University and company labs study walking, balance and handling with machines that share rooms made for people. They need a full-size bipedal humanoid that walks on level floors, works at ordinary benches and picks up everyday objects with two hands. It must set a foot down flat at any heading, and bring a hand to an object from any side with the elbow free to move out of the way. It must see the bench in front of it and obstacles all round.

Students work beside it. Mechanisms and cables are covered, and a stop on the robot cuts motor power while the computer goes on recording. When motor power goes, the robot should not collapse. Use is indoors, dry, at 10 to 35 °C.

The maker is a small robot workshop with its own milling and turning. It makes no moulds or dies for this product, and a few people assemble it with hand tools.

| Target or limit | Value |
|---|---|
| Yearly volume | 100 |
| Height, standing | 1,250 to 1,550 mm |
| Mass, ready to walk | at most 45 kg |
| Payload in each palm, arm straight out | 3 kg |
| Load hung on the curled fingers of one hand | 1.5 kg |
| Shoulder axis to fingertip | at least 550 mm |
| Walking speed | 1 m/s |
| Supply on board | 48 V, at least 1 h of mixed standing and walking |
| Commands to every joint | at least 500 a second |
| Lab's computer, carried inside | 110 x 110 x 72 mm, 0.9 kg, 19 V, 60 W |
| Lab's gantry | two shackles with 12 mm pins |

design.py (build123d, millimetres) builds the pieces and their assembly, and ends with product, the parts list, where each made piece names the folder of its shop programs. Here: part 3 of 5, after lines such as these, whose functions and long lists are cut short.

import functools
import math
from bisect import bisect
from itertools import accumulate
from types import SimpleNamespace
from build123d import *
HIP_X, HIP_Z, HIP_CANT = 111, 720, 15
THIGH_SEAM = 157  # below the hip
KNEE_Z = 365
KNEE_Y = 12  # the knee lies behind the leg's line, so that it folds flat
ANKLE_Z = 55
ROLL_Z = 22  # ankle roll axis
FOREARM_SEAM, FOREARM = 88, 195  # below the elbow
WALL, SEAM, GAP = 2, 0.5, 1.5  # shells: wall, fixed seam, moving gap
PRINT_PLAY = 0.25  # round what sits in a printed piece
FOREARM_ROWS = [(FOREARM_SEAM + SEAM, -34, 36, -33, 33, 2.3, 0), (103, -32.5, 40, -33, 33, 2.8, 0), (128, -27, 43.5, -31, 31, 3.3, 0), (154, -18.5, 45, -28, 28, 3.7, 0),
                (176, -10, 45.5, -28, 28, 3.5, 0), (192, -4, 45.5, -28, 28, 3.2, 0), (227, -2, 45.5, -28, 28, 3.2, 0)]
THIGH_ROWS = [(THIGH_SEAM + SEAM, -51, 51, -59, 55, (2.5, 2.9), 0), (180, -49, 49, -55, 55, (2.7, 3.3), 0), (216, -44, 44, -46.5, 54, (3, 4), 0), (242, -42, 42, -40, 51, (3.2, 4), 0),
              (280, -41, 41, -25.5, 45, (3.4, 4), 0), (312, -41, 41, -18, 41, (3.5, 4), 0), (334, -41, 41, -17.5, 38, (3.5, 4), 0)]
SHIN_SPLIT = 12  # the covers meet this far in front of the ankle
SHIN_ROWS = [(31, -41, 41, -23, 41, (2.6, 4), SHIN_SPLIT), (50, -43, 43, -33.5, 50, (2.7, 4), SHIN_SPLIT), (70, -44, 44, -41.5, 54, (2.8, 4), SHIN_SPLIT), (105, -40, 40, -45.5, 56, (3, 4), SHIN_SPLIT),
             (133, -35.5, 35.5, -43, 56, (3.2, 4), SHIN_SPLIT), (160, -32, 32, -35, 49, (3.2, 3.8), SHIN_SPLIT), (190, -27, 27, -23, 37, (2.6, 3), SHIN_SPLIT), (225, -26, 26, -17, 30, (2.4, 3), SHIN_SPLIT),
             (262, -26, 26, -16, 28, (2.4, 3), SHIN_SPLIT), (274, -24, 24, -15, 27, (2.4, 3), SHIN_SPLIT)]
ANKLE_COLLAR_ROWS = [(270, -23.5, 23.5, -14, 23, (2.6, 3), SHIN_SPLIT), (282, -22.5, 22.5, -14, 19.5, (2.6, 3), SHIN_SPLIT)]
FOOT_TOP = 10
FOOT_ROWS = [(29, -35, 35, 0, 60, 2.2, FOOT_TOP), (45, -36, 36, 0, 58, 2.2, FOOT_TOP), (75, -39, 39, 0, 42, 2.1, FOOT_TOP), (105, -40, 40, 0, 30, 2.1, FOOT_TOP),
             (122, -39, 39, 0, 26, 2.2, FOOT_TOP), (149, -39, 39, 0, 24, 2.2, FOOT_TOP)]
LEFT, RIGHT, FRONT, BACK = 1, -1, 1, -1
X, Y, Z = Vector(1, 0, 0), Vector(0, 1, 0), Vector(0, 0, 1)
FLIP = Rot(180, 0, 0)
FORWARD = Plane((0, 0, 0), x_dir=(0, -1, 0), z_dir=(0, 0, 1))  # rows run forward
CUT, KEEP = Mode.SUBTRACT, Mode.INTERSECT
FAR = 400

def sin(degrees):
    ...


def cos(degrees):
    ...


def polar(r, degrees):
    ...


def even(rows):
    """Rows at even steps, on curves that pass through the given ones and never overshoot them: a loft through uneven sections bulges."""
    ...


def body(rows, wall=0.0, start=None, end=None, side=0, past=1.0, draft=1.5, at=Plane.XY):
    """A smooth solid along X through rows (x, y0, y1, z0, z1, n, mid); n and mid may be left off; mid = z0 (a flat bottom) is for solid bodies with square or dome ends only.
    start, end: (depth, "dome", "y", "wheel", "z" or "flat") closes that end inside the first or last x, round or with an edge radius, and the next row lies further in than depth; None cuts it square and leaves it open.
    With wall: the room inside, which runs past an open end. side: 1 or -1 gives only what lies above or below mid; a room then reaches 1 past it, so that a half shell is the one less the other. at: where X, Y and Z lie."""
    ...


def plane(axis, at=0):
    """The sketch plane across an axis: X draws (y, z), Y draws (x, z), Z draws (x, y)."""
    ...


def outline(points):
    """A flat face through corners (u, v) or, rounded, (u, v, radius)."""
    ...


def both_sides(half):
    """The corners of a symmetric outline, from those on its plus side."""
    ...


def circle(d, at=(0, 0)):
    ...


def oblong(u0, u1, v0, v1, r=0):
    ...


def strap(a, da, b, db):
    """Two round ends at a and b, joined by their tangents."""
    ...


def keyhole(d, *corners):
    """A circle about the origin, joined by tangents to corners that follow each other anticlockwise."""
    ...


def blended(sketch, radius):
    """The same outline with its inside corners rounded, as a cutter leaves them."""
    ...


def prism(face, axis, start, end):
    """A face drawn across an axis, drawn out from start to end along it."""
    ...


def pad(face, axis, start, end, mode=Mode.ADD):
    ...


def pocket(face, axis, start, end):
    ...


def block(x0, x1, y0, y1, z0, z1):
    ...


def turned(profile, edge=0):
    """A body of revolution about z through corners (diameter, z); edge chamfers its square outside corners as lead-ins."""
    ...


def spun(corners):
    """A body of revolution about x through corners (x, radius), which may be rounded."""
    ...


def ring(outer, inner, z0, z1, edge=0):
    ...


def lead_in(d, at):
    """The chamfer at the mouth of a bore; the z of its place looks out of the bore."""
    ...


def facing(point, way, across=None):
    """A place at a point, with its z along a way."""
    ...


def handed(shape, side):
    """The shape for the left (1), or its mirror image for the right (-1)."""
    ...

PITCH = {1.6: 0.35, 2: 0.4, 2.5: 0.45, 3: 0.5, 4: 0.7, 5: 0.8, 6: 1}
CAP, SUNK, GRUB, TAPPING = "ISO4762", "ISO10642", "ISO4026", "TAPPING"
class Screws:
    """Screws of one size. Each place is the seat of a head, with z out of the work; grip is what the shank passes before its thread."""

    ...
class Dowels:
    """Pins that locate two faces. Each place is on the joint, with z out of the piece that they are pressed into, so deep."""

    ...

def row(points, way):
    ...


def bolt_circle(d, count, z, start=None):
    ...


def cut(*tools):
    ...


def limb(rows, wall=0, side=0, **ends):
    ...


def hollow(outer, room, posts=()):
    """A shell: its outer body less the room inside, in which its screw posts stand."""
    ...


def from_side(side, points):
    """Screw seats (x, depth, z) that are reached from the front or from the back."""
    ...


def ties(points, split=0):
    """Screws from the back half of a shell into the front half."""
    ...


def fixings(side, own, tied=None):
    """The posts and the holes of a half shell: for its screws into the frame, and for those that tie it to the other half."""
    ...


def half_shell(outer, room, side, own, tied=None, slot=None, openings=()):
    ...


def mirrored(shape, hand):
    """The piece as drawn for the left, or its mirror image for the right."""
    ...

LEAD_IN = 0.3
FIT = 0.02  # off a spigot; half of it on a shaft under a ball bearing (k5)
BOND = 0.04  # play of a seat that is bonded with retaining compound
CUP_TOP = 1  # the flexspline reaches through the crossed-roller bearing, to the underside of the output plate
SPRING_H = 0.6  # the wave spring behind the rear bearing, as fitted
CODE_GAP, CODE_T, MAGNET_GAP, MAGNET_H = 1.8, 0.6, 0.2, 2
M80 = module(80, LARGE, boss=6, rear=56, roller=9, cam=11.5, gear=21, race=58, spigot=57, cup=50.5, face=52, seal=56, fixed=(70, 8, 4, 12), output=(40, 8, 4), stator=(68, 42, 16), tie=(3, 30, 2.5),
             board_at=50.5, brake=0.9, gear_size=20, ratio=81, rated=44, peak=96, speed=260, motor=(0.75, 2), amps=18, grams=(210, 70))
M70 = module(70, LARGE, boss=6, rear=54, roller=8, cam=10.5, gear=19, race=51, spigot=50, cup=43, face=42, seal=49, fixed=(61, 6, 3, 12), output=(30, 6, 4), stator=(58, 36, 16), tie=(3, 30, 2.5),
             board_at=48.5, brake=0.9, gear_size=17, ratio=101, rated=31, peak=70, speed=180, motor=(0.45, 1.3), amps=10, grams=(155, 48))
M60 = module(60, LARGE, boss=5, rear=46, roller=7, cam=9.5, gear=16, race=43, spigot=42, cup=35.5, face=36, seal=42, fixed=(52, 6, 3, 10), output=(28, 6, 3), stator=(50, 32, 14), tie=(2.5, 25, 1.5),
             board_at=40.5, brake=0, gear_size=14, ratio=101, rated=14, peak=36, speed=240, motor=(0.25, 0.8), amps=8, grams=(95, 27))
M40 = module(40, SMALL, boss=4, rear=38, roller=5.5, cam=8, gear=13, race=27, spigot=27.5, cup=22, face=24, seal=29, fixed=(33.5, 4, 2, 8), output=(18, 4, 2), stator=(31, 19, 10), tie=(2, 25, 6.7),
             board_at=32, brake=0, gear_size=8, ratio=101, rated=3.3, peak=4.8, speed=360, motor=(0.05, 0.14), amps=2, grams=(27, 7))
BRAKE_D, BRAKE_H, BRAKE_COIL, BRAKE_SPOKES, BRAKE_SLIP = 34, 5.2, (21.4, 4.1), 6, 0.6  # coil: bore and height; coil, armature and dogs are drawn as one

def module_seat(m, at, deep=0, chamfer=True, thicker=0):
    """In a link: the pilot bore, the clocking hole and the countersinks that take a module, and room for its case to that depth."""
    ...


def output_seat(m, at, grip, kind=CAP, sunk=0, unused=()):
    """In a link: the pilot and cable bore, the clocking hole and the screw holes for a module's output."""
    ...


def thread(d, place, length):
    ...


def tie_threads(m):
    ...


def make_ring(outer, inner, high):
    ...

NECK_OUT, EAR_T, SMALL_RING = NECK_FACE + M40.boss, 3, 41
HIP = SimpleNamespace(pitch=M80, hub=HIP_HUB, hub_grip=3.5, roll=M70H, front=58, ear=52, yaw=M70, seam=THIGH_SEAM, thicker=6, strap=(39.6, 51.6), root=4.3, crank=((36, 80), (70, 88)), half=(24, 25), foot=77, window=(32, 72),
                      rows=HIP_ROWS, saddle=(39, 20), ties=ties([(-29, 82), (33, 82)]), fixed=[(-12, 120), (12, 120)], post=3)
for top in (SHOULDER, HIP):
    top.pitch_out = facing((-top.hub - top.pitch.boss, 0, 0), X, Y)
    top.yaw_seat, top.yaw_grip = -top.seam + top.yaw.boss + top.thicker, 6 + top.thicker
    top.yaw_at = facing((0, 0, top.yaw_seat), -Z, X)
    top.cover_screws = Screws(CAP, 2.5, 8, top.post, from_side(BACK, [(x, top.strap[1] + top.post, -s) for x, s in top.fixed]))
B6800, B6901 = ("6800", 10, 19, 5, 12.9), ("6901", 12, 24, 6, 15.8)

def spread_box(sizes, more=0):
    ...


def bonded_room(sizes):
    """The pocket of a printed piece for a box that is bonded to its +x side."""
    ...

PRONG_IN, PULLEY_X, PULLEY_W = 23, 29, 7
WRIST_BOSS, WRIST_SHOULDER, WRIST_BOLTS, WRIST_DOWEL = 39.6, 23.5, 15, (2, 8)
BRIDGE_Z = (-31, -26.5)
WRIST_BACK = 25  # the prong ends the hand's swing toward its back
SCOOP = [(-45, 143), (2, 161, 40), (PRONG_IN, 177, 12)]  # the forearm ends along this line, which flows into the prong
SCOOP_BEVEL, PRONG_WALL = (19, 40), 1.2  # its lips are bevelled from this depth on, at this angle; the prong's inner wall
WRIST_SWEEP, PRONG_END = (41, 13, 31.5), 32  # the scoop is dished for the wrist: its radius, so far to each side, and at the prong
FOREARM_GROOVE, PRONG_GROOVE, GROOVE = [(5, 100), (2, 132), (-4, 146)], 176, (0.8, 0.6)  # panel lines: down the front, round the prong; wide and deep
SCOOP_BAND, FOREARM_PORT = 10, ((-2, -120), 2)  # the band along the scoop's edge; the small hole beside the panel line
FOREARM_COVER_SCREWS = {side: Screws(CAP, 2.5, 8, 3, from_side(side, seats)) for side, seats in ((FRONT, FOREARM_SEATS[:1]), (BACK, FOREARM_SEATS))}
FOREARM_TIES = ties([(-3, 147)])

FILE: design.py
def make_wrist_pin():
    with BuildPart() as pin:
        add(turned([(0, 2), (9, 2), (12, 0.8), (12, 0), (5.95, 0), (5.95, -EAR_T - 0.6), (4 - BOND, -EAR_T - 0.6), (4 - BOND, -EAR_T - 3.6), (0, -EAR_T - 3.6)], LEAD_IN))
    return pin.part


def scoop_line(up, out):
    """The edge of the scoop, so much further up the forearm and into the prong."""
    return [(u + out, up - s, *r) for u, s, *r in SCOOP]


def scoop(wall):
    (depth, angle), (radius, flat, edge), inside = SCOOP_BEVEL, WRIST_SWEEP, PRONG_IN + PRONG_WALL * bool(wall)
    across = lambda up: outline([*scoop_line(up + 1.2 * wall, inside - PRONG_IN), (inside, -260), (SCOOP[0][0], -260)]).wire()
    lips = Solid.make_loft([plane("Y", k * depth) * across((abs(k) - 1) * depth * math.tan(math.radians(angle))) for k in (-2, -1, 1, 2)], ruled=True)
    dish = spun([(-inside, 0), (-inside, edge + wall), (-flat, radius + wall, 16), (flat, radius + wall, 16), (inside, edge + wall), (inside, 0)])
    return [lips, dish.moved(Pos(0, 0, -FOREARM))]


@functools.cache
def forearm_shell(side):
    outer, room = (limb(FOREARM_ROWS, wall, side, end=(PRONG_END, "wheel")).cut(*scoop(wall)) for wall in (0, WALL))
    (wide, deep), line = GROOVE, [(u, -s, 20 * (k == 1)) for k, (u, s) in enumerate(FOREARM_GROOVE)]
    lines = [block(PRONG_IN + 5, 60, -60, 60, -PRONG_GROOVE, -PRONG_GROOVE - wide), *[prism(outline([*line, *((u + wide, z, r) for u, z, r in line[::-1])]), "Y", -60, -10)] * (side == FRONT)]
    edges = [[*scoop_line(SCOOP_BAND + more, 5 + more), (PRONG_IN + 5 + more, -PRONG_GROOVE - wide / 2)] for more in (0, wide)]
    lines.append(prism(outline(edges[0] + edges[1][::-1]) & oblong(FOREARM_GROOVE[-1][0], FAR, -FAR, 0), "Y", -60, 60))
    under, (at, d) = limb(FOREARM_ROWS, deep, end=(PRONG_END, "wheel")), FOREARM_PORT
    holes = [prism(circle(d, at), "Y", -60, -10), prism(circle(WRIST_BOSS + 1.4, (0, -FOREARM)), "X", 0, PULLEY_X)]
    return half_shell(outer, room, side, [FOREARM_COVER_SCREWS[side]], FOREARM_TIES, (11,), [lines[0].fuse(*lines[1:]) - under, *holes])


def make_forearm_shell(side, hand):
    return mirrored(forearm_shell(side), hand)


# ---------------------------------------------------------------- hands
# Palm: origin at the wrist, x toward the back of the hand. Digits: origin at the knuckle.
PALM_ROWS = [(31, -17, 19, -34, 46, 4, 0), (45, -17, 19, -36, 46, 4, 0), (72, -15, 18, -39.5, 42, 3.8, 0), (98, -21, 17, -40, 41, 3.8, 0), (109, -18, 16, -40, 41, 4.2, 0), (130, -10, 14.5, -40, 41, 5, 0)]
PALM_SPLIT, PALM_END, KNUCKLE, FINGER_Y = -8.6, (11, "z"), (2, -120), (-28.5, -9.5, 9.5, 28.5)
FINGERS = ("index", "middle", "ring", "little")
# The bones of a digit, from the knuckle out. Rows: along the bone, gripping side, back, half width, fullness; the last one lies at the next joint, or at the tip.
FINGER = [[(0, -10, 10, 8, 3.2), (7, -10, 10, 8, 3), (22, -8.3, 8.3, 7.7, 2.4), (34, -8, 8, 8, 2.4)],
          [(5.5, -7.7, 7.7, 7.7, 2.4), (15, -7.4, 7.2, 7.3, 2.4), (25, -7.2, 7.2, 7.4, 2.3)],
          [(5, -7, 7, 7.1, 2.3), (14, -6.6, 6.4, 6.8, 2.4), (25, -5, 5, 5.5, 2.3)]]
THUMB = [[(0, -10.3, 8.7, 6.4, 3.2), (6, -10.3, 8.3, 6.4, 3), (14, -7.5, 7.3, 7.3, 2.2), (23, -7, 7, 7.3, 2.1)],
         [(5.5, -6, 6, 6, 2.1), (14, -5.2, 5.2, 5.3, 2.2), (23, -4, 4, 4.3, 2.1)]]
LEVER, STROKE, LINK_ARM, LINK_ANGLE = 6.5, 12, 5.5, -42
BEND = round(2 * math.degrees(math.atan(STROKE / 2 / LEVER)))
LINK_PIN = polar(LINK_ARM, LINK_ANGLE)
DIGIT_LINKS = [(LINK_PIN, polar(LINK_ARM, 180 - LINK_ANGLE), -1), (polar(3.8, -92), polar(5.4, -150), 1)]
DIGIT_TONGUE, LINK_Y, LINK_EYE, DIGIT_FORK, DIGIT_ROOM = 2.3, (2.5, 4), 4.8, 4.2, 11.5  # half the tongue's width; the link's faces, and its eyes; half the fork's gap; free round a knuckle
JOINT_PIN, EYE_PIN, TONGUE_PIN, ANCHOR_PIN = (2, 13, -6), (2, 9, -4.2), (2, 5, -4), (2, 4, 2.5)
PALM_PINS, THUMB_PINS = (78, -38.6), (18, -8.2)
TIP_PAD, TIP_PAD_AT, TIP_PAD_SUNK, TIP_PAD_TILT = (9, 6, 1.5), 14.5, 1.3, 9  # the rubber pad: long, wide, thick; along the last bone
ACTUATOR, ACTUATOR_Z, ACTUATOR_EDGE = (8, 13, 26), 14, 2.5  # a hand maker's own actuator, shorter than those of the catalogues
# It is pinned at both ends, so its rod only pulls and pushes: the eye to the first bone, the tail to the palm. Its nose swings 1.5 toward the palm's pad.
ROD_EYE, ACTUATOR_TAIL, ACTUATOR_SWING = (-LEVER, -STROKE / 2), (-LEVER, ACTUATOR_Z + ACTUATOR[2] - 2), 1.5
KNUCKLE_SEAM = (30, (0, -121))  # the line round the knuckles: across, and its centre
THUMB_ROOT, THUMB_TILT, THUMB_BASE = (-11, -38, -43.3), 30, 42
THUMB_AT = Pos(0, 0, -4) * Rot(0, THUMB_TILT, 0) * Rot(0, 0, 180) * Pos(0, 0, -THUMB_BASE)
THUMB_BARREL, THUMB_STEP, THUMB_RING, THUMB_LEAD = (25, -2), 15, 7, 33  # across, and off the axis; above the first joint: the step to the neck, the ring on the neck, the hole for the leads

THUMB_NECK_ROWS = [(-THUMB_STEP - 1, -11, 9.5, -10.5, 10.5, 2.3), (-2, -10.5, 10, -10.5, 10.5, 2.6), (9.5, -10, 10, -10.3, 10.3, 2.8)]
THUMB_SCOOP = [(-0.3, 0, 0, 30), (9, 0, 0, 30.4), (35.4, -28, -20, 83)]  # the palm's hollow for the thumb's swing: depth below its root, centre, across
SERVO = ((-5, 5), (-5, 23), (1.8, 10.8))  # from the thumb's root
HORN = (12, 7.5, 4)  # on the servo's shaft: across, over its flats, deep
HUB_BOX = ((-7, -2), (-12, 22), (-70, -52))
THUMB_WAY = (-30, -20, -61, -52)  # the thumb's leads leave between palm and pad: from y to y, and z to z
PALM_SCREWS = Screws(TAPPING, 2.9, 13, BRIDGE_Z[1] - BRIDGE_Z[0], row([(0, y, BRIDGE_Z[1]) for y in (-14, 12)], Z))
PAD_SCREWS = Screws(TAPPING, 2.2, 9.5, 2.5, row([(PALM_SPLIT - 2.5, y, z) for y, z in ((-19, -92), (19, -92), (10, -40))], -X))
DIGIT_PINS = [(2.5, (0, 0)), (2, LINK_PIN), (2, ACTUATOR_TAIL)]  # through the piece that carries a digit: size and place


def actuator_plan(room=False, edge=ACTUATOR_EDGE):
    thick, wide = ACTUATOR[0] / 2, ACTUATOR[1] / 2 + PRINT_PLAY * room
    return oblong(-LEVER - thick - (ACTUATOR_SWING + PRINT_PLAY) * room, -LEVER + thick + 0.4 * room, -wide, wide, edge)


def digit_room(half, start, edge):
    """What a digit needs of the piece that carries it; the actuator's pocket begins at start."""
    return [prism(actuator_plan(True, edge), "Z", start - 0.6, ACTUATOR_Z + ACTUATOR[2] + 0.6), block(-12, -LEVER + 2.5, -2.5, 2.5, 0, ACTUATOR_Z + 1), block(-30, 30, -half, half, -30, DIGIT_ROOM)]


def blind(d, at, tip):
    """The hole for a pin; its knurl takes up what a printed hole strays."""
    return prism(circle(d, at), "Y", tip - 0.2, 50)


@functools.cache
def palm_half(cover):
    knuckles, lid = Pos(KNUCKLE[0], 0, KNUCKLE[1]), block(PALM_SPLIT, -FAR, -FAR, FAR, KNUCKLE[1] + DIGIT_ROOM, 0)
    hood = spread_box(SERVO, 2.4).moved(Pos(THUMB_ROOT))
    hollow_for_thumb = Solid.make_loft([Pos(0, 0, -depth) * circle(d, (x, y)).wire() for depth, x, y, d in THUMB_SCOOP], ruled=True)
    with BuildPart() as palm:
        add(limb(PALM_ROWS, end=PALM_END))
        add(hood.fillet(3.5, hood.edges()) & block(-FAR, FAR, -FAR, FAR, -FAR, BRIDGE_Z[0]))
        add(lid, mode=KEEP if cover else CUT)
        cut([b.moved(Pos(THUMB_ROOT)) for b in (hollow_for_thumb, bonded_room(SERVO), block(-2.4, 5, -2.4, 2.4, -1, 2))])
        cut([b.moved(knuckles * Pos(0, y, 0)) for y in FINGER_Y for b in digit_room(FINGER[0][0][3] + 0.3, ACTUATOR_Z, 0)])
        if cover:
            cut(PAD_SCREWS.clearance(15), block(PALM_SPLIT - 2, 0, *THUMB_WAY))
        else:
            cut([blind(d, at, PALM_PINS[1]).moved(knuckles) for d, at in DIGIT_PINS], bonded_room(HUB_BOX), PALM_SCREWS.tapped(), PAD_SCREWS.tapped())
            across, centre = KNUCKLE_SEAM
            seam = (circle(across + 2 * GROOVE[0], centre) - circle(across, centre)) & oblong(-FAR, FAR, centre[1], 0)
            cut([prism(seam, "Y", y * 37.5, y * 50) - limb(PALM_ROWS, GROOVE[1], end=PALM_END) for y in (-1, 1)])
            cut(prism(circle(2 * PRONG_END + 2), "X", PRONG_IN - 0.6, 60).moved(Rot(0, WRIST_BACK, 0)))  # clears the prong
            leads = [(-21, 33, -79.6, -46), (-26, -20, -79.6, -72), THUMB_WAY, (-16, -10, -47, -35)]
            cut([block(-FAR, -4.5, *way) for way in leads], block(-FAR, 2, 28, 32, -50, -30))  # room for the leads
    return palm.part


def make_palm(hand):
    return mirrored(palm_half(False), hand)


def make_palm_pad(hand):
    return mirrored(palm_half(True), hand)


def bone_length(digit, k):
    return digit[k][-1][0]


def link_ends(digit, k):
    anchor, (x, z), _ = DIGIT_LINKS[k]
    return anchor, (x, z - bone_length(digit, k))


def tip_pad_at(digit):
    """The floor of the pad's pocket, on the gripping side of a tip."""
    return facing((digit[-1][1][1] + TIP_PAD_SUNK, 0, -TIP_PAD_AT), (-cos(TIP_PAD_TILT), 0, -sin(TIP_PAD_TILT)), (-sin(TIP_PAD_TILT), 0, cos(TIP_PAD_TILT)))


def tip_pad(play=0, high=TIP_PAD[2]):
    long, wide = TIP_PAD[0] / 2 + play, TIP_PAD[1] / 2 + play
    return prism(oblong(-long, long, -wide, wide, 2.5 + play), "Z", 0, high)


def make_tip_pad():
    with BuildPart() as rubber:
        add(tip_pad())
    return rubber.part


def bone_skin(digit, k):
    """Round, and domed about the joints that it holds."""
    rows = [[s, grip, back, -half, half, n] for s, grip, back, half, n in digit[k]]
    root, end = ((r[2] - r[1]) / 2 for r in (rows[0], rows[-1]))
    rows[0][0] -= root * (k == 0)
    rows[-1][0] += end * (k < len(digit) - 1)
    return limb(rows, start=(root, "z") if k == 0 else None, end=(end, "dome"))


def bone_hub():
    """A first bone takes the rod between its ears, and lets the link's anchor pass."""
    way = Wire([Edge.make_circle(LINK_ARM, start_angle=LINK_ANGLE, end_angle=LINK_ANGLE + BEND + 1)])
    pocket(circle(2 * DIGIT_ROOM) + oblong(-12, -4, -13, 0) + oblong(0, 12, -9.5, 0), "Y", -DIGIT_TONGUE, DIGIT_TONGUE)
    pocket(oblong(0, 12, -9.5, 12), "Y", -DIGIT_FORK, -DIGIT_TONGUE)
    cut(prism(Face(way.offset_2d(1.25)), "Y", -FAR, FAR), prism(circle(2.8), "Y", -FAR, FAR), blind(EYE_PIN[0], ROD_EYE, EYE_PIN[2]))


def bone_tongue(digit, k):
    """A later bone stands clear of the one before, and reaches into its fork."""
    clear, pin_at = digit[k - 1][-1][2] + 0.5, DIGIT_LINKS[k - 1][1]
    pocket(circle(2 * clear) + oblong(-12, 0, -clear, 0), "Y", -FAR, FAR)
    pad(circle(12) + circle(5.2, pin_at) + oblong(-4.5, 4.5, -clear - 1, 0), "Y", -DIGIT_TONGUE, DIGIT_TONGUE)
    cut(prism(circle(JOINT_PIN[0] + 0.3), "Y", -FAR, FAR), prism(circle(TONGUE_PIN[0], pin_at), "Y", -FAR, FAR))


def bone_fork(digit, k):
    """The fork for the next bone, and the way for the link that curls it."""
    long, (anchor, pin_at, side) = bone_length(digit, k), DIGIT_LINKS[k]
    arm, reach = math.hypot(*anchor), math.hypot(*pin_at)
    carries = k + 2 < len(digit)  # the anchor of a second link, on the tongue's other side
    pocket(circle(2 * reach + 6.2, (0, -long)) + oblong(-12, 12, -long - 12, -long + 6.5), "Y", -side * (DIGIT_FORK if carries else LINK_Y[0]), side * DIGIT_FORK)
    start, end = link_ends(digit, k)
    bent = strap(polar(arm, math.degrees(math.atan2(anchor[1], anchor[0])) + BEND), 3.6, (pin_at[0], -pin_at[1] - long), 3.6)
    pocket(strap(start, LINK_EYE + 0.6, end, LINK_EYE + 0.6) + strap((arm, 0), 4, (-reach, -long), 4) + bent, "Y", side * DIGIT_TONGUE, side * DIGIT_FORK)
    cut(blind(JOINT_PIN[0], (0, -long), JOINT_PIN[2]))
    if carries:
        x, z = DIGIT_LINKS[k + 1][0]
        cut(blind(ANCHOR_PIN[0], (x, z - long), ANCHOR_PIN[2]))


def digit_bone(digit, k):
    with BuildPart() as bone:
        add(bone_skin(digit, k))
        if k == 0:
            bone_hub()
        else:
            bone_tongue(digit, k)
        if k < len(digit) - 1:
            bone_fork(digit, k)
        else:
            cut(tip_pad(PRINT_PLAY, 5).moved(tip_pad_at(digit)))
    return bone.part


def digit_link(digit, k):
    ends = (0, 0), (0, -math.dist(*link_ends(digit, k)))
    with BuildPart() as link:
        pad(blended(circle(LINK_EYE, ends[0]) + circle(LINK_EYE, ends[1]) + oblong(-1.2, 1.2, ends[1][1], 0), 1.5), "Z", 0, LINK_Y[1] - LINK_Y[0])
        cut([ring(2.05, 0, 0, 3).moved(Pos(*at)) for at in ends])
    return link.part


def make_finger_bone(hand):
    return mirrored(digit_bone(FINGER, 0), hand)


def make_finger_middle(hand):
    return mirrored(digit_bone(FINGER, 1), hand)


def make_finger_tip():
    return digit_bone(FINGER, 2)


def make_finger_link():
    return digit_link(FINGER, 0)


def make_finger_tip_link():
    return digit_link(FINGER, 1)


def make_thumb_bone(hand):
    return mirrored(digit_bone(THUMB, 0), -hand)


def make_thumb_tip():
    return digit_bone(THUMB, 1)


def make_thumb_link():
    return digit_link(THUMB, 0)


@functools.cache
def thumb_base():
    """A round barrel that holds the actuator, stepped down to a neck that holds the first joint."""
    across, off = THUMB_BARREL
    neck = lambda less=0: limb(THUMB_NECK_ROWS, less, end=(9.5, "z"))
    with BuildPart() as upright:
        add(ring(across, 0, THUMB_STEP, THUMB_BASE + 6, 1).moved(Pos(off, 0)))
        add(neck())
        cut(block(-20, 20, -20, 20, THUMB_RING, THUMB_RING + GROOVE[0]) - neck(GROOVE[1]), digit_room(ACTUATOR[1] / 2 + PRINT_PLAY, 0, ACTUATOR_EDGE))
        cut([blind(d, at, THUMB_PINS[1]) for d, at in DIGIT_PINS], blind(4, (-LEVER, THUMB_LEAD), 0))
    with BuildPart() as base:
        add(upright.part.mirror(Plane.XZ).moved(THUMB_AT) & prism(strap((0, 0), 28.6, (-60, 0), 28.6), "Z", -FAR, 0))
        flat = HORN[1] / 2 + PRINT_PLAY
        pocket(servo_horn(PRINT_PLAY) + oblong(0, FAR, -flat, flat), "Z", -HORN[2], 0)  # it slides onto the horn's flats
    return base.part


def make_thumb_base(hand):
    return mirrored(thumb_base(), hand)


def servo_horn(more=0):
    return circle(HORN[0] + 2 * more) & oblong(-FAR, FAR, -HORN[1] / 2 - more, HORN[1] / 2 + more)


def make_finger_actuator():
    with BuildPart() as case:
        pad(actuator_plan(), "Z", ACTUATOR_Z, ACTUATOR_Z + ACTUATOR[2])
        cut(ring(4.06, 0, ACTUATOR_Z, ACTUATOR_Z + 22).moved(Pos(-LEVER, 0)), prism(circle(2.06, ACTUATOR_TAIL), "Y", -FAR, FAR))
    return case.part


def make_finger_rod():
    with BuildPart() as rod:
        add(ring(4, 0, ROD_EYE[1] - 2.2, ACTUATOR_Z + 22 - STROKE - 0.2, LEAD_IN).moved(Pos(-LEVER, 0)))
        pocket(circle(2.06, ROD_EYE), "Y", -FAR, FAR)
    return rod.part


def make_thumb_servo():
    with BuildPart() as case:
        add(spread_box(SERVO))
        cut(ring(4.06, 0, 0, 9))
    return case.part


def make_thumb_shaft():
    with BuildPart() as shaft:
        add(ring(4, 0, 0, 8.95))
        pad(servo_horn(), "Z", -HORN[2], 0)
    return shaft.part


def make_hand_hub():
    with BuildPart() as hub, Locations((-sum(HUB_BOX[0]) / 2, 0, 0)):
        add(spread_box(HUB_BOX))
    return hub.part


def make_dowel(d, length):
    with BuildPart() as pin:
        add(ring(d, 0, 0, length, 0.1 * d))
    return pin.part


# ---------------------------------------------------------------- thigh and knee
# Thigh pieces: origin at the hip. As drawn, the knee drive lies at +x, which is the inner side of the right leg.
KNEE = (KNEE_Y, KNEE_Z - HIP_Z)
# Crank and rocker have two pins each, a quarter turn apart, and two links, so the knee has no dead centre: a link carries 1.8 kN at the rated torque and 3.9 kN at the peak.
# The pins are in one piece with their arms, in tempered steel of 30 HRC, and run in PTFE-lined bushes: 60 and 130 MPa at the root.
KNEE_DRIVE_Z, KNEE_CRANK, KNEE_RANGE = -216, 24.5, 145
FORK_X, BOSS_X, KNEE_DISC, KNEE_RIB, TONGUE = (17, 22.5), 11.2, 60, 60, 10
CRANK_X, KNEE_LINK_X, KNEE_EYE, WEB_PAD_X = (23, 29), (29.3, 35.3), 17, 28.8
LINK_BUSH, PIVOT_BUSH = (10, 12), (18, 20, 26, 12)  # ISO 3547: bore, outside; flange, length
CROSS_PIN = (6, 28)  # through shin and axle
CROSS_PIN_SEAT = CROSS_PIN[0] - 2 * FIT
KNEE_PIN_D, KNEE_PIN_END, KNEE_AXLE_D = LINK_BUSH[0] - FIT, KNEE_LINK_X[1] + 0.3, PIVOT_BUSH[0] - FIT
HIP_YAW_OUT = HIP.yaw_at
KNEE_CENTRES = math.dist(KNEE, (0, KNEE_DRIVE_Z))
KNEE_LEAN = math.degrees(math.asin(KNEE_Y / KNEE_CENTRES))
CRANK_START = KNEE_LEAN - KNEE_RANGE / 2  # midway between the pins, from upright (minus is backward), with the knee straight
KNEE_PINS = [polar(KNEE_CRANK, 90 + turn) for turn in (-45, 45)]
KNEE_SHANK = (-6.5, 1.4)  # a link's shank lies to the outside, and clears the other link's eyes
KNEE_AT = facing((FORK_X[0], 0, KNEE_DRIVE_Z), X, Y)
CRANK_OUT = facing((FORK_X[0], 0, 0), X, -Z) * Rot(0, 0, 22.5)
CRANK_GRIP, CRANK_UNUSED = 2, (2, 4)  # the pins stand over two of the output's holes; six 12.9 screws hold 113 N m by friction
# The ankles' cable crosses the knee on its axis, so that bending only twists it: in at the axle's outer end, out through its side, and down a groove in the shin's tongue.
AXLE_BORE, AXLE_EXIT = (M40.pilot, 4), (5.5, 6.8)  # across, and how far from the middle: the bore's floor, the hole in its side
KNEE_GROOVE, KNEE_GROOVE_LEAN, KNEE_CROSSING = (6.4, 3.3), 10, (24, 37)  # wide, and its floor; forward of straight down; the stretch that goes right through, for the left leg
ROCKER_AXIS = facing((0, 0, 0), X, Z)
# A cheek is a drop that points up into the thigh. Rows: place across, radius, and how far in front of the knee its point lies.
KNEE_CHEEK_ROWS = [(21, 35, 47), (25, 35.8, 51), (29, 37.5, 53), (33, 39.2, 50), (36, 39.5, 45), (38.5, 38, 36), (40.2, 34.5, 26), (41, 30, 18)]
KNEE_CHEEK_POINT, KNEE_DOME, KNEE_CAP = 70, (27, 43.3), (18, 46.5)  # its height; the radius and the crown of the cheek's face; the cap: across, and its face
KNEE_SEAM = [(-70, 21), (-48, 21, 8), (-35, 32, 30), (-16, 40.5, 20), (70, 40.5)]  # between cheeks and thigh, from the side
KNEE_SWEEP = 77  # across what turns in the knee
SPACER = outline([(-17, KNEE[1] + 42, 5), (14, KNEE[1] + 42, 5), (14, KNEE[1] + 86, 5), (-17, KNEE[1] + 86, 5)])
FORK_SCREWS = Screws(SUNK, 4, 20, WEB_PAD_X - FORK_X[0], row([(WEB_PAD_X, y, KNEE[1] + z) for y in (-11, 8) for z in (48, 80)], X))
FORK_DOWELS = Dowels(5, 16, 8, row([(FORK_X[0], -1.5, KNEE[1] + z) for z in (48, 80)], X))  # they bring the two pivot bores in line
KNEE_CHEEK_SCREWS = {which: Screws(CAP, 3, 16, 10, row([(FORK_X[1] + 10, KNEE_Y + y, KNEE[1] + z) for y, z in at], X))
                     for which, at in (("Inner", [(-4, -21.5), (7, -21)]), ("Outer", [(17.5, -12), (17.5, 12)]))}
THIGH_COVER_SCREWS = {FRONT: Screws(CAP, 3, 8, 2, from_side(FRONT, [(sum(FORK_X) / 2, 46, KNEE_DRIVE_Z + 4)])), BACK: Screws(CAP, 3, 10, 4, from_side(BACK, [(0, 18, KNEE[1] + 64)]))}
THIGH_TIES = ties([(-38, THIGH_SEAM + 8), (38, THIGH_SEAM + 8)])
KNEE_PIN_SCREWS = Screws(SUNK, 3, 8, 2, row([(KNEE_PIN_END + 2, *at) for at in KNEE_PINS], X))


def knee_prong(side_view, which):
    """A prong of the fork, at +x, with its bearing boss."""
    pad(side_view, "X", *FORK_X)
    pad(circle(KNEE_DISC, KNEE), "X", BOSS_X, FORK_X[0])
    pocket(circle(PIVOT_BUSH[1], KNEE), "X", 0, FAR)
    cut(lead_in(PIVOT_BUSH[1], facing((BOSS_X, *KNEE), -X)), KNEE_CHEEK_SCREWS[which].tapped(FORK_X[1] - BOSS_X))


@functools.cache
def thigh_frame():
    top, knee = -THIGH_SEAM, KNEE[1]
    web = outline([(-24, top), (24, top), (24, KNEE_DRIVE_Z), (14, knee + 50), (14, knee + 20), (KNEE_Y, knee), (-10, knee + 8), (-17, knee + 42), (-22, knee + 93, 20), (-44, KNEE_DRIVE_Z - 20, 12),
                   (-44, KNEE_DRIVE_Z + 16, 12), (-24, top - 16, 10)])
    side_view = blended(web + circle(81, (0, KNEE_DRIVE_Z)) + circle(KNEE_DISC, KNEE), 8.5)
    swept = [circle(2 * KNEE_CRANK + KNEE_EYE + 2, (0, KNEE_DRIVE_Z)), circle(KNEE_SWEEP - 3, KNEE)]
    heads = [circle(9.6, (p.position.Y, p.position.Z)) for p in M80.mounts.moved(KNEE_AT).places]
    with BuildPart() as frame:
        knee_prong(side_view, "Inner")
        pad((side_view & oblong(-22, 22, knee + 20, top)) - swept - heads, "X", FORK_X[1], WEB_PAD_X)  # the web is doubled above and below the crank
        pad(keyhole(48, (FORK_X[1], -24), (FORK_X[1], 24)), "Z", top - 6, top)
        pad(circle(M70.face + 4), "Z", top, top + HIP.thicker)
        cut(output_seat(M70, HIP_YAW_OUT, HIP.yaw_grip), module_seat(M80, KNEE_AT), FORK_SCREWS.clearance(), FORK_DOWELS.holes(FORK_SCREWS.grip), THIGH_COVER_SCREWS[FRONT].tapped())
    return frame.part


def make_thigh_frame(hand):
    return mirrored(thigh_frame(), -hand)


@functools.cache
def knee_fork():
    knee = KNEE[1]
    with BuildPart() as prong:
        knee_prong(blended(SPACER + outline([(-17, knee + 50), (14, knee + 50), (14, knee + 20), (KNEE_Y, knee), (-10, knee + 8), (-17, knee + 42)]) + circle(KNEE_DISC, KNEE), 8.5), "Outer")
    with BuildPart() as fork:
        add(handed(prong.part, RIGHT))
        pad(SPACER, "X", -FORK_X[0], FORK_X[0])
        pocket(oblong(-12.5, 2, knee + 54, knee + 74, 5.2), "X", -FAR, FAR)
        cut(FORK_SCREWS.tapped(), FORK_DOWELS.seats(), THIGH_COVER_SCREWS[BACK].tapped())
    return fork.part


def make_knee_fork(hand):
    return mirrored(knee_fork(), -hand)


def knee_arm(hub):
    """A hub with a lobe for each of its two pins, and the pins."""
    a, b = KNEE_PINS
    pad(strap((0, 0), hub, a, KNEE_EYE) + strap(a, KNEE_EYE, b, KNEE_EYE) + strap((0, 0), hub, b, KNEE_EYE), "X", *CRANK_X)
    for at in KNEE_PINS:
        pad(circle(KNEE_PIN_D, at), "X", CRANK_X[1], KNEE_PIN_END)
    cut(KNEE_PIN_SCREWS.tapped())


def make_knee_crank():
    with BuildPart() as crank:
        knee_arm(M80.face - 1)
        cut(output_seat(M80, CRANK_OUT, CRANK_GRIP, sunk=CRANK_X[1] - CRANK_X[0] - CRANK_GRIP, unused=CRANK_UNUSED))
    return crank.part


def make_knee_rocker():
    """Axle and arm in one. It has a hole for the cable of each leg."""
    (bore, floor), (hole, along) = AXLE_BORE, AXLE_EXIT
    with BuildPart() as arm:
        knee_arm(27)
    with BuildPart() as rocker:
        add(turned([(0, -FORK_X[1]), (KNEE_AXLE_D - 1, -FORK_X[1]), (KNEE_AXLE_D, 0.5 - FORK_X[1]), (KNEE_AXLE_D, CRANK_X[0]), (0, CRANK_X[0])]))
        add(arm.part.moved(ROCKER_AXIS.inverse()))
        cut(prism(circle(CROSS_PIN[0]), "X", -FAR, FAR), ring(bore, 0, -FORK_X[1], -floor), lead_in(bore, Pos(0, 0, -FORK_X[1]) * FLIP))
        cut([ring(hole, 0, 0, KNEE_AXLE_D).moved(facing((0, 0, -along), (*polar(1, side * (180 + CRANK_START + KNEE_GROOVE_LEAN)), 0))) for side in (LEFT, RIGHT)])
    return rocker.part


def make_knee_link():
    half = KNEE_CENTRES / 2
    ends = (0, -half), (0, half)
    with BuildPart() as link:
        pad(blended(circle(KNEE_EYE, ends[0]) + circle(KNEE_EYE, ends[1]) + oblong(*KNEE_SHANK, -half, half), 8.5), "X", *KNEE_LINK_X)
        cut([prism(circle(LINK_BUSH[1], at), "X", 0, FAR) for at in ends], [lead_in(LINK_BUSH[1], facing((KNEE_LINK_X[1], *at), X)) for at in ends])
    return link.part


def make_link_bush():
    return make_ring(LINK_BUSH[1], LINK_BUSH[0] + FIT, KNEE_LINK_X[1] - KNEE_LINK_X[0])


def flanged_bush(bore, outside, flange, length, play=2 * FIT):
    with BuildPart() as bush:
        add(turned([(bore + play, 1), (flange, 1), (flange, 0), (outside, 0), (outside, 1 - length), (bore + play, 1 - length)], LEAD_IN))
    return bush.part


def make_pivot_bush():
    return flanged_bush(*PIVOT_BUSH, FIT)


def make_knee_washer():
    with BuildPart() as washer:
        add(turned([(3.4, 0), (14, 0), (14, 2), (6.72, 2), (3.4, 0.34)], LEAD_IN))
    return washer.part


def below_knee_seam(rise=0):
    return prism(outline([*KNEE_SEAM, (70, -70), (-70, -70)]), "X", -FAR, FAR).moved(Pos(0, 0, rise))


def knee_drop(wall=0):
    first, last = KNEE_CHEEK_ROWS[0][0], KNEE_CHEEK_ROWS[-1][0]
    wires = []
    for x, r, point, *_ in even([(*row, 0, 0, 0, 0) for row in KNEE_CHEEK_ROWS]):
        shrink = 1 - wall / r
        wires.append(plane("X", x - wall * (0.2 + 0.8 * (x - first) / (last - first))) * keyhole(2 * r * shrink, (-point * shrink, KNEE_CHEEK_POINT * shrink)).wire())
    return Solid.make_loft(wires)


@functools.cache
def knee_cheek(link):
    (rim, crown), (cap, tip), face = KNEE_DOME, KNEE_CAP, KNEE_CHEEK_ROWS[-1][0]
    posts, holes = fixings(BACK, [KNEE_CHEEK_SCREWS["Inner" if link else "Outer"].moved(Pos(0, -KNEE_Y, -KNEE[1]))])
    with BuildPart() as cheek:
        hollow(knee_drop(), knee_drop(WALL + 0.2), posts)
        add(below_knee_seam(), mode=KEEP)
        add(spun([(face - 1, 0), (face - 1, rim), (face, rim), (crown, rim - 11, 50), (crown, cap / 2), (tip, cap / 2, 2.5), (tip, 0)]))
        cut(holes, block(0, KNEE_LINK_X[1] + 1.5, -26, 10, 28, 60))  # for the prong, and for the cable on the outer side
        if link:
            cut(block(0, KNEE_LINK_X[1] + 1.5, -2, 45, 6, 60))  # the links swing in its open back
    return cheek.part


def make_inner_knee_cheek(hand):
    return mirrored(knee_cheek(True), -hand)


def make_outer_knee_cheek(hand):
    return mirrored(knee_cheek(False), hand)


@functools.cache
def thigh_shell(side):
    rear_link = [prism(oblong(KNEE_LINK_X[0] - 1, KNEE_LINK_X[1] + 1, KNEE[1], KNEE_DRIVE_Z - 8, 3), "Y", 0, FAR)] * (side == BACK)  # it stands out behind the straight knee
    return half_shell(limb(THIGH_ROWS, 0, side), limb(THIGH_ROWS, WALL, side), side, [THIGH_COVER_SCREWS[side]], THIGH_TIES, (18,), [below_knee_seam(SEAM).moved(Pos(0, *KNEE)), *rear_link])


def make_thigh_shell(side, hand):
    return mirrored(thigh_shell(side), -hand)


# ---------------------------------------------------------------- shin, ankle and foot
# Shin pieces: origin on the leg's line at the height of the knee.
ANKLE = ANKLE_Z - KNEE_Z
CALF = {1: (-14, -71), -1: (-14, -133)}  # the two ankle modules, by the side of their output
CALF_FACE, CALF_RING = 19, 64
CALF_AT = {x: facing((x * CALF_FACE, *CALF[x]), X * x, Y) for x in CALF}
ANKLE_CRANK, ANKLE_CRANK_UP, ANKLE_CRANK_T, ANKLE_CRANK_BOSS = 47, 4, 5, 1
ANKLE_CRANK_OUT = facing((CALF_FACE, 0, 0), X, -Y)
# Rod ends: the head and its width, the ball, its bore, and half its width over the faces.
CRANK_END = SimpleNamespace(head=20, wide=6.75, ball=12.7, bore=6, half=4.5)  # ISO 12240-4, M6; it tilts 5 degrees here
HEEL_END = SimpleNamespace(head=20, wide=4.5, ball=15, bore=5, half=9, neck=7.6, seat=10)  # necked, for the 35 degrees that the foot's roll asks
ROD_X = CALF_FACE + M60.boss - ANKLE_CRANK_BOSS - CRANK_END.half
HEEL_X, HEEL = 22, (52, 48)  # the heel's lever is longer than the cranks, and lies low, so that a rolled foot still loads both modules
ROD_D, ROD_END, ROD_THREAD, LOCK_NUT = 6, 30, 9, (10, 3)
ROD_THREADED = ROD_THREAD + LOCK_NUT[1] + 3
ANKLE_BOSS, ANKLE_CHEEK_X, ANKLE_CHEEK_D, ANKLE_CAP = (35, 17.5), (19, 35), 54, (20, 39)  # the boss fills the fork, up to the top of its cheeks
KEEL_Y, KEEL_TOP, BLOCK_X = 18, -20, HEEL_X - HEEL_END.half
AXLE_SHOULDER, ROLL_BUSH = 15, (10, 12, 18, 9)
ROLL_POST_Y = KEEL_Y + 1.15  # the flange of a bush, and its play
SOLE_T, CALF_SEAM = 3, -196
SOLE = [(20, -150, 20), (41, -128, 30), (41, -85, 60), (31, -15, 60), (31, 10, 60), (35, 75, 26)]
SHIN_COVER_SCREWS = {FRONT: Screws(CAP, 3, 16, 10, from_side(FRONT, [(0, 28, -178)])), BACK: Screws(CAP, 3, 12, 6, from_side(BACK, [(0, 31, z) for _, z in CALF.values()]))}
SHIN_TIES = ties([(-17, 250), (17, 250)], SHIN_SPLIT)
CRANK_BALL_SCREW = Screws(SUNK, 6, 18, ANKLE_CRANK_T + ANKLE_CRANK_BOSS, row([(CALF_FACE + M60.boss + ANKLE_CRANK_T, ANKLE_CRANK, 0)], X))
HEEL_SCREWS = Screws(CAP, 5, 30, 2 * HEEL_END.half, [facing((x * (HEEL_X + HEEL_END.half), *HEEL), X * x) for x in (1, -1)])
ANKLE_CAP_SCREW = Screws(SUNK, 4, 12, 4, row([(-ANKLE_CAP[1], 0, 0)], -X))
ROLL_PIN_SCREW = Screws(GRUB, 4, 8, 0, row([(0, 0, KEEL_TOP)], Z))
BLOCK_SCREWS = Screws(SUNK, 4, 12, FOOT_TOP - SOLE_T, row([(x, y, SOLE_T) for x, y in ((0, -33), (-7, HEEL[0] + 12), (7, HEEL[0] + 12))], -Z))
FOOT_COVER_SCREWS = Screws(TAPPING, 2.9, 9.5, 3, row([(x, y, FOOT_TOP - 3) for x in (-24, 24) for y in (-55, -112)], -Z))


def rod_ends(x):
    """The balls of one push rod, from the leg's line on the floor."""
    y, z = polar(ANKLE_CRANK, ANKLE_CRANK_UP)
    return Vector(x * ROD_X, CALF[x][0] + y, KNEE_Z + CALF[x][1] + z), Vector(x * HEEL_X, *HEEL)


def below_knee(r):
    """A place (y, z) along the cable's groove."""
    return KNEE_Y - r * sin(KNEE_GROOVE_LEAN), -r * cos(KNEE_GROOVE_LEAN)


def make_shin_frame():
    spine = outline([(KNEE_Y - 22, -15), (KNEE_Y + 6, -22), (25, -60, 20), (25, -150, 20), (12, -200, 30), (10, ANKLE + 34, 40), (16, ANKLE + 4), (-16, ANKLE + 4), (-13, ANKLE + 26, 40), (-18, -200, 30), (-18, -160), (-36, -150), (-36, -55)])
    rings, (wide, floor) = [circle(CALF_RING, at) for at in CALF.values()], KNEE_GROOVE
    side_view = blended(spine + rings + circle(KNEE_RIB, (KNEE_Y, 0)) + circle(ANKLE_BOSS[0], (0, ANKLE)), 8.5)
    with BuildPart() as frame:
        pad(side_view, "X", -TONGUE, TONGUE)
        pad(side_view & oblong(-FAR, FAR, -FAR, ANKLE + ANKLE_CHEEK_D / 2), "X", -ANKLE_BOSS[1], ANKLE_BOSS[1])
        for x, cup in zip(CALF, rings):
            pad(cup, "X", 0, x * (CALF_FACE + M60.plate))
            pocket(oblong(-10.5, 6, ANKLE + 42, -190, 4), "X", x * 3, x * FAR)
            pocket(strap(below_knee(0), wide, below_knee(KNEE_CROSSING[1]), wide), "X", x * floor, x * FAR)
        pocket(strap(below_knee(KNEE_CROSSING[0]), wide, below_knee(KNEE_CROSSING[1]), wide), "X", -FAR, FAR)
        cut(*(module_seat(M60, at, 60, chamfer=False) for at in CALF_AT.values()), prism(circle(PIVOT_BUSH[0], (KNEE_Y, 0)), "X", -FAR, FAR), prism(circle(B6901[1], (0, ANKLE)), "X", -FAR, FAR))
        cut([lead_in(d, facing((x * half, *at), X * x)) for x in (1, -1) for d, half, at in ((PIVOT_BUSH[0], TONGUE, (KNEE_Y, 0)), (B6901[1], ANKLE_BOSS[1], (0, ANKLE)))])
        cut(ring(CROSS_PIN_SEAT, 0, -15, KNEE_RIB).moved(Pos(0, KNEE_Y, 0) * Rot(CRANK_START, 0, 0)), SHIN_COVER_SCREWS[FRONT].tapped(), SHIN_COVER_SCREWS[BACK].tapped(9))
    return frame.part


def shin_top(wall):
    """The shin's shoulders slope away under the knee's cheeks."""
    top = -SHIN_ROWS[0][0]
    return prism(outline(both_sides([(20 - wall / 2, top - wall - 0.3, 6), (60, top - 33 - 1.4 * wall), (60, 0)])), "Y", -FAR, FAR)


def shin_shell(side, own, tied, openings=()):
    outer, room = (limb(SHIN_ROWS, wall, side, past=-WALL) - shin_top(wall) + limb(ANKLE_COLLAR_ROWS, 0.75 * wall, side) for wall in (0, WALL))
    knee = [prism(circle(KNEE_SWEEP, (KNEE_Y, 0)), "X", x * 19, x * FAR) for x in (1, -1)] + [prism(circle(KNEE_RIB + 3, (KNEE_Y, 0)), "X", -20, 20), block(-26, 26, -24, 22, -42, 0)]
    return half_shell(outer, room, side, own, tied, (21, True), [*knee, *openings])


def make_shin_shell():
    return shin_shell(FRONT, [SHIN_COVER_SCREWS[FRONT]], SHIN_TIES)


def make_calf_shell():
    rods = [prism(outline([(-50, CALF_SEAM - 10), (50, CALF_SEAM - 10), (50, -115), (9, -115, 8), (9, -145, 5), (-9, -145, 5), (-9, -100, 8), (-50, -100)]), "Y", 0, FAR)]
    crank = prism(oblong(ROD_X - 9, ROD_X + 13, -96, -25, 4), "Y", 0, FAR)  # the upper crank's end swings in this window
    return shin_shell(BACK, [SHIN_COVER_SCREWS[BACK]], None, [*rods, crank, block(-FAR, FAR, -FAR, FAR, -FAR, CALF_SEAM)])


def make_tendon_shell():
    return shin_shell(BACK, [], SHIN_TIES, [block(-FAR, FAR, -FAR, FAR, CALF_SEAM - SEAM, 0)])


def make_ankle_crank():
    out = CALF_FACE + M60.boss
    with BuildPart() as crank:
        pad(strap((0, 0), M60.face + 1, (ANKLE_CRANK, 0), 17), "X", out, out + ANKLE_CRANK_T)
        pad(circle(9.5, (ANKLE_CRANK, 0)), "X", out - ANKLE_CRANK_BOSS, out)
        cut(output_seat(M60, ANKLE_CRANK_OUT, ANKLE_CRANK_T, SUNK), CRANK_BALL_SCREW.clearance())
    return crank.part


def make_rod_end(end):
    with BuildPart() as eye:
        pad(circle(end.head), "X", -end.wide / 2, end.wide / 2)
        add(turned([(0, -8), (end.wide - 0.4, -8), (end.wide - 0.4, -11), (9, -16), (9, 5 - ROD_END), (10, 4.5 - ROD_END), (10, -ROD_END), (0, -ROD_END)]))
        cut(Solid.make_sphere(end.ball / 2 + 0.02, Plane.YZ), ring(ROD_D, 0, -ROD_END, -ROD_END + ROD_THREAD + 1))
    return eye.part


def make_crank_ball():
    with BuildPart() as ball:
        add(Solid.make_sphere(CRANK_END.ball / 2, Plane.YZ))
        pad(circle(CRANK_END.head) - circle(CRANK_END.bore), "X", -CRANK_END.half, CRANK_END.half, KEEP)
    return ball.part

def make_heel_ball():
    neck, seat, half = HEEL_END.neck, HEEL_END.seat, HEEL_END.half
    with BuildPart() as ball:
        add(Solid.make_sphere(HEEL_END.ball / 2, Plane.YZ))
        add([turned([(0, 0), (neck, 0), (neck, half - 1.7), (seat, half - 0.5), (seat, half), (0, half)]).moved(facing((0, 0, 0), X * x)) for x in (1, -1)])
        pocket(circle(HEEL_END.bore), "X", -FAR, FAR)
    return ball.part


def make_lock_nut():
    across, high = LOCK_NUT
    with BuildPart() as nut:
        pad(outline([polar(across / 2 / cos(30), 60 * k) for k in range(6)]) - circle(ROD_D), "Z", 0, high)
        add(turned([(0, 0), (across, 0), (across + 2.4, 1), (across + 2.4, high - 1), (across, high), (0, high)]), mode=KEEP)
    return nut.part


def rod_length(x):
    top, bottom = rod_ends(x)
    return round((top - bottom).length - 2 * (ROD_END - ROD_THREAD))


def make_long_rod():
    return make_dowel(ROD_D, rod_length(1))


def make_short_rod():
    return make_dowel(ROD_D, rod_length(-1))


def make_ankle_yoke():
    (inner, outer), roll = ANKLE_CHEEK_X, ROLL_Z - ANKLE_Z
    with BuildPart() as yoke:
        pad(blended(circle(ANKLE_CHEEK_D) + oblong(-KEEL_Y, KEEL_Y, roll - 10, 0), 8.5), "X", -outer, outer)
        pad(outline(both_sides([(inner, KEEL_TOP, 4.3), (inner, 40), (outer, 40), (outer, -24.5), (7, roll - 7.5, 5)])), "Y", -FAR, FAR, KEEP)
        pocket(oblong(-inner - 7, inner + 7, -8, FAR, 4.3), "Y", 12, FAR)  # for the rods, with the toe raised
        for x in (1, -1):
            pocket(circle(B6901[2]), "X", x * (outer - B6901[3] - 0.05), x * FAR)
            cut(lead_in(B6901[2], facing((x * outer, 0, 0), X * x)))
        cut(prism(circle(20), "X", -FAR, FAR), prism(circle(ROLL_BUSH[0], (0, roll)), "Y", -FAR, FAR), ROLL_PIN_SCREW.tapped(KEEL_TOP - roll))
    return yoke.part


def make_ankle_axle():
    (cap, tip), face = ANKLE_CAP, ANKLE_CHEEK_X[1]
    end = 0.3 - face  # short of the cap, which clamps inner rings and sleeves to the shin
    with BuildPart() as axle:
        add(turned([(0, tip), (cap - 4, tip), (cap, tip - 1.5), (cap, face + 0.5), (AXLE_SHOULDER, face + 0.5), (AXLE_SHOULDER, face), (B6901[1] - FIT, face), (B6901[1] - FIT, end), (0, end)], LEAD_IN))
        cut(ANKLE_CAP_SCREW.moved(Rot(0, -90, 0)).tapped())
    return axle.part


def make_ankle_sleeve():
    return make_ring(AXLE_SHOULDER, B6901[1] + 0.1, ANKLE_CHEEK_X[1] - B6901[3] - ANKLE_BOSS[1])


def make_ankle_cap():
    cap = ANKLE_CAP[0]
    with BuildPart() as washer:
        add(turned([(4.5, 0), (AXLE_SHOULDER, 0), (AXLE_SHOULDER, 0.5), (cap, 0.5), (cap, 2.5), (cap - 4, 4), (8.96, 4), (4.5, 1.77)]))
    return washer.part


def make_ankle_block():
    gap, (y, z) = ROLL_POST_Y, HEEL
    with BuildPart() as posts:
        pad(outline([(-38, FOOT_TOP), (y + 17, FOOT_TOP), (y + 17, FOOT_TOP + 5.5, 1), (y + 6, FOOT_TOP + 5.5, 3.5), (y + 6, z + 5.5, 5.5), (y - 6, z + 5.5, 5.5), (y - 6, ROLL_Z + 9, 3.5), (gap, ROLL_Z + 9, 2), (gap, FOOT_TOP + 2, 1.6),
                     (-gap, FOOT_TOP + 2, 1.6), (-gap, ROLL_Z + 9, 2), (-gap - 8, ROLL_Z + 9, 2), (-gap - 8, FOOT_TOP + 4.5, 1.6), (-38, FOOT_TOP + 4.5, 1)]), "X", -BLOCK_X, BLOCK_X)
        cut(prism(circle(ROLL_BUSH[1], (0, ROLL_Z)), "Y", -gap - 8, FAR), prism(circle(HEEL_END.bore, HEEL), "X", -FAR, FAR), BLOCK_SCREWS.tapped(5.5))
    return posts.part


def make_roll_bush():
    return flanged_bush(*ROLL_BUSH)


def make_foot_plate():
    with BuildPart() as plate:
        pad(outline(both_sides(SOLE)), "Z", SOLE_T, FOOT_TOP)
        pocket(oblong(-17, 17, -135, -45, 8.5), "Z", SOLE_T + 3, FOOT_TOP)
        cut(BLOCK_SCREWS.clearance(), FOOT_COVER_SCREWS.clearance(4))
    return plate.part


def make_sole():
    with BuildPart() as sole:
        pad(outline(both_sides(SOLE)), "Z", 0, SOLE_T)
        cut([ring(9.5, 0, 0, SOLE_T).moved(Pos(p.position.X, p.position.Y)) for p in BLOCK_SCREWS.places + FOOT_COVER_SCREWS.places])  # for the driver
    return sole.part


def make_foot_cover():
    half = lambda wall: body(FOOT_ROWS, wall, end=(26, "z"), side=1, draft=0, at=FORWARD)
    toe = prism(outline(both_sides([(24, -143, 6), (17, -108, 6)])), "Z", FOOT_TOP, FAR)
    line = toe - prism(outline(both_sides([(22.6, -141.8, 5), (16, -109.2, 5)])), "Z", 0, FAR)
    with BuildPart() as cover:
        hollow(half(0), half(WALL + 0.5), FOOT_COVER_SCREWS.posts(8, 0, 60))
        cut(line - half(0.9), FOOT_COVER_SCREWS.tapped())  # the groove round the toe cap
    return cover.part


# ---------------------------------------------------------------- putting it together
PIECES, PLACES, BODIES = {}, {}, {}
JOINS, JOINTS, DRIVES, COUPLES, LOOPS, CABLES = [], [], [], [], [], []
FITTED = {}  # the modules, by the name of their axis
WORLD = Pos()
METAL, SILVER, LIGHT, DARK = "aluminium", "#9a9ca1 paint", "#cfd0d3 paint", "#3a3b3f paint"
AL6, AL7, STEEL = "aluminium 6061-T6", "aluminium 7075-T6", "alloy steel 42CrMo4"
PA12 = "PA12"
SIDES = {LEFT: "left", RIGHT: "right"}
FACES = {FRONT: "front", BACK: "back"}


def made(name, material, finish=METAL, **more):
    PIECES[name] = {"folder": name.lower().replace(" ", "_"), "material": material, "finish": finish, **more}


def bought(name, sold_as, finish, grams=None, material="steel", **more):
    PIECES[name] = {"bought": sold_as, "finish": finish, "material": material, **({"grams": grams} if grams else {}), **more}


def point(at, *p):
    return [round(v, 4) for v in (at * Pos(*p)).position]


def way(at, v):
    return [round(c, 6) for c in (at * Pos(v)).position - at.position]


def put(name, at, link):
    """One more copy of a piece, on a link; gives the copy's name."""
    PLACES.setdefault(name, []).append(at)
    copy = f"{name}-{len(PLACES[name])}"
    BODIES.setdefault(link, []).append(copy)
    return copy


def own(name, material, at, link, finish=METAL):
    """A copy of a piece that the shop makes."""
    made(name, material, finish)
    return put(name, at, link)


def pin(d, length, at, link, hardened=None):
    name = f"Pin {d}x{length}"
    if hardened:
        bought(name, f"hardened {hardened} {d} x {length}", "steel")
    elif d < 3:  # these sit in nylon; only the end that goes in last is knurled, so the knurl passes no running bore
        bought(name, f"steel pin {d} x {length}, smooth, knurled for 2.5 at one end", "steel")
    else:
        PIECES[name] = {"bought": f"ISO2338 {d}x{length}"}
    return put(name, at, link)


def threads_for(screws, at=WORLD):
    """The tapped holes that a bought unit has for these screws."""
    return [thread(screws.d, at * p * Pos(0, 0, -screws.grip), screws.length - screws.grip + 2 * PITCH[screws.d]) for p in screws.places]


def step(copies, at=None, side=Z, travel=60, path=None):
    """A step of the order: the copies come from that side of the frame at."""
    copies = [copies] if isinstance(copies, str) else list(copies)
    if path:
        return {"put": copies, "path": [way(at, Vector(p)) for p in path]}
    return {"put": copies, "from": way(at, side), "travel": travel} if at else {"put": copies}


def group(name, steps, *how, **more):
    return [{"group": name, "steps": steps}, step("@" + name, *how, **more)]


def drive_in(screws, at, link, more=2):
    """Puts screws in: one step for all that go in the same way."""
    PIECES[screws.name] = {"bought": f"{screws.kind} {screws.size}"}
    steps = {}
    for p in screws.places:
        steps.setdefault(tuple(round(c, 3) + 0 for c in way(at * p, Z)), step([], at * p, Z, screws.length + more))["put"].append(put(screws.name, at * p, link))
    return list(steps.values())


def press_in(dowels, at, piece, link):
    """Presses dowels into a copy."""
    steps = []
    for p in dowels.places:
        copy = pin(dowels.d, dowels.length, at * p * Pos(0, 0, -dowels.deep), link)
        JOINS.append([copy, piece, "press"])
        steps.append(step(copy, at * p, Z, dowels.length))
    return steps


def hinge(name, on, moves, at, axis, span=None, **more):
    JOINTS.append({"name": name, "type": "hinge", "on": on, "moves": moves, "at": point(at, 0, 0, 0), "axis": way(at, axis), **({"range": list(span)} if span else {}), **more})


def bearing_pieces(bearing):
    code, bore, outside, width, _ = bearing
    for name in ("inner", "outer"):
        PIECES[f"Bearing {code} {name}"] = {"bought": f"BEARING {code}"} if code != "6700" else {"bought": f"ball bearing {code}-2RS {bore} x {outside} x {width}", "finish": "steel", "material": "steel"}


def put_bearing(bearing, at, inner_link, outer_link):
    bearing_pieces(bearing)
    return [put(f"Bearing {bearing[0]} inner", at, inner_link), put(f"Bearing {bearing[0]} outer", at, outer_link)]


def module_pieces(m):
    n, f = m.tag, m.family
    for name, material in ((f"Housing {n}", AL7), (f"End shield {m.d}", AL6), (f"Module cover {m.d}", AL6), (f"Rotor shaft {n}", AL7), (f"Output flange {n}", AL7)):
        made(name, material)
    made(f"Driver board {f}", "FR4", "green")
    reducer = f"strain wave reducer unit size {m.gear_size}, {m.ratio}:1, cup inside its crossed-roller output bearing, {m.d} x {m.gear + m.boss}, {m.rated} N m rated, {m.peak} N m peak"
    bought(f"Roller bearing outer {n}", reducer, "steel", threads=[thread(m.fixed[2], p, m.roller) for p in bolt_circle(*m.fixed[:2], 0)])
    bought(f"Roller bearing inner {n}", reducer, "steel", threads=[thread(m.output[2], p, m.boss - CUP_TOP) for p in bolt_circle(*m.output[:2], m.boss)])
    bought(f"Circular spline {n}", reducer, "blackened steel", threads=[thread(m.ties.d, p, m.ties.length - m.ties.grip + 1) for p in tie_threads(m)])
    bought(f"Flexspline {n}", reducer, "steel")
    bought(f"Wave generator {n}", reducer, "steel")
    outer, _, length = m.stator
    motor = f"frameless motor {outer} x {length}, 48 V, {m.motor[0]} N m rated, {m.motor[1]} N m peak at {m.amps} A"
    bought(f"Stator {n}", motor, "copper", m.grams[0], "copper")
    bought(f"Rotor {n}", motor, "blackened steel", m.grams[1])
    PIECES[f"O-ring {n}"] = {"bought": f"ORING {m.seal}x1"}
    PIECES[f"Board ring {f}"] = {"bought": f"ORING {m.board_d - 2}x1"}
    bought(f"Wave spring {f}", f"wave spring washer for a {m.bearing[2]} bearing seat, free height {m.spring[0]}, {m.spring[1]} N at {SPRING_H}", "steel")
    bought(f"Code disc {f}", f"reflective encoder code disc {m.code_disc} mm, on its hub", "chrome", material="aluminium")
    bought(f"Output magnet {f}", f"sintered NdFeB ring magnet N42SH {m.magnet} x {m.tube} x {MAGNET_H}, magnetised across its diameter, nickel-plated", "steel")
    bought(f"Bus socket {f}", f"keyed twin socket, with latching plugs for crimp contacts, 48 V {'30' if f == '48' else '7'} A and CAN", "white plastic", 1.2 if f == "48" else 0.4, "PA6")
    bought(f"Cable bush {f}", f"ribbed push-in cable bush {m.board_hole - 2:g} x {m.bush}", "white plastic", material="PA6")
    if m.brake:
        for name, grams in (("Brake", 22), ("Brake disc", 4), ("Brake hub", 3), ("Brake slip ring", 0.5)):
            bought(name, f"spring-applied pin brake {BRAKE_D} mm, 48 V 5 W, dogs {m.brake} N m, with a slip clutch of {BRAKE_SLIP} N m in its hub for stops at full speed", "blackened steel", grams)
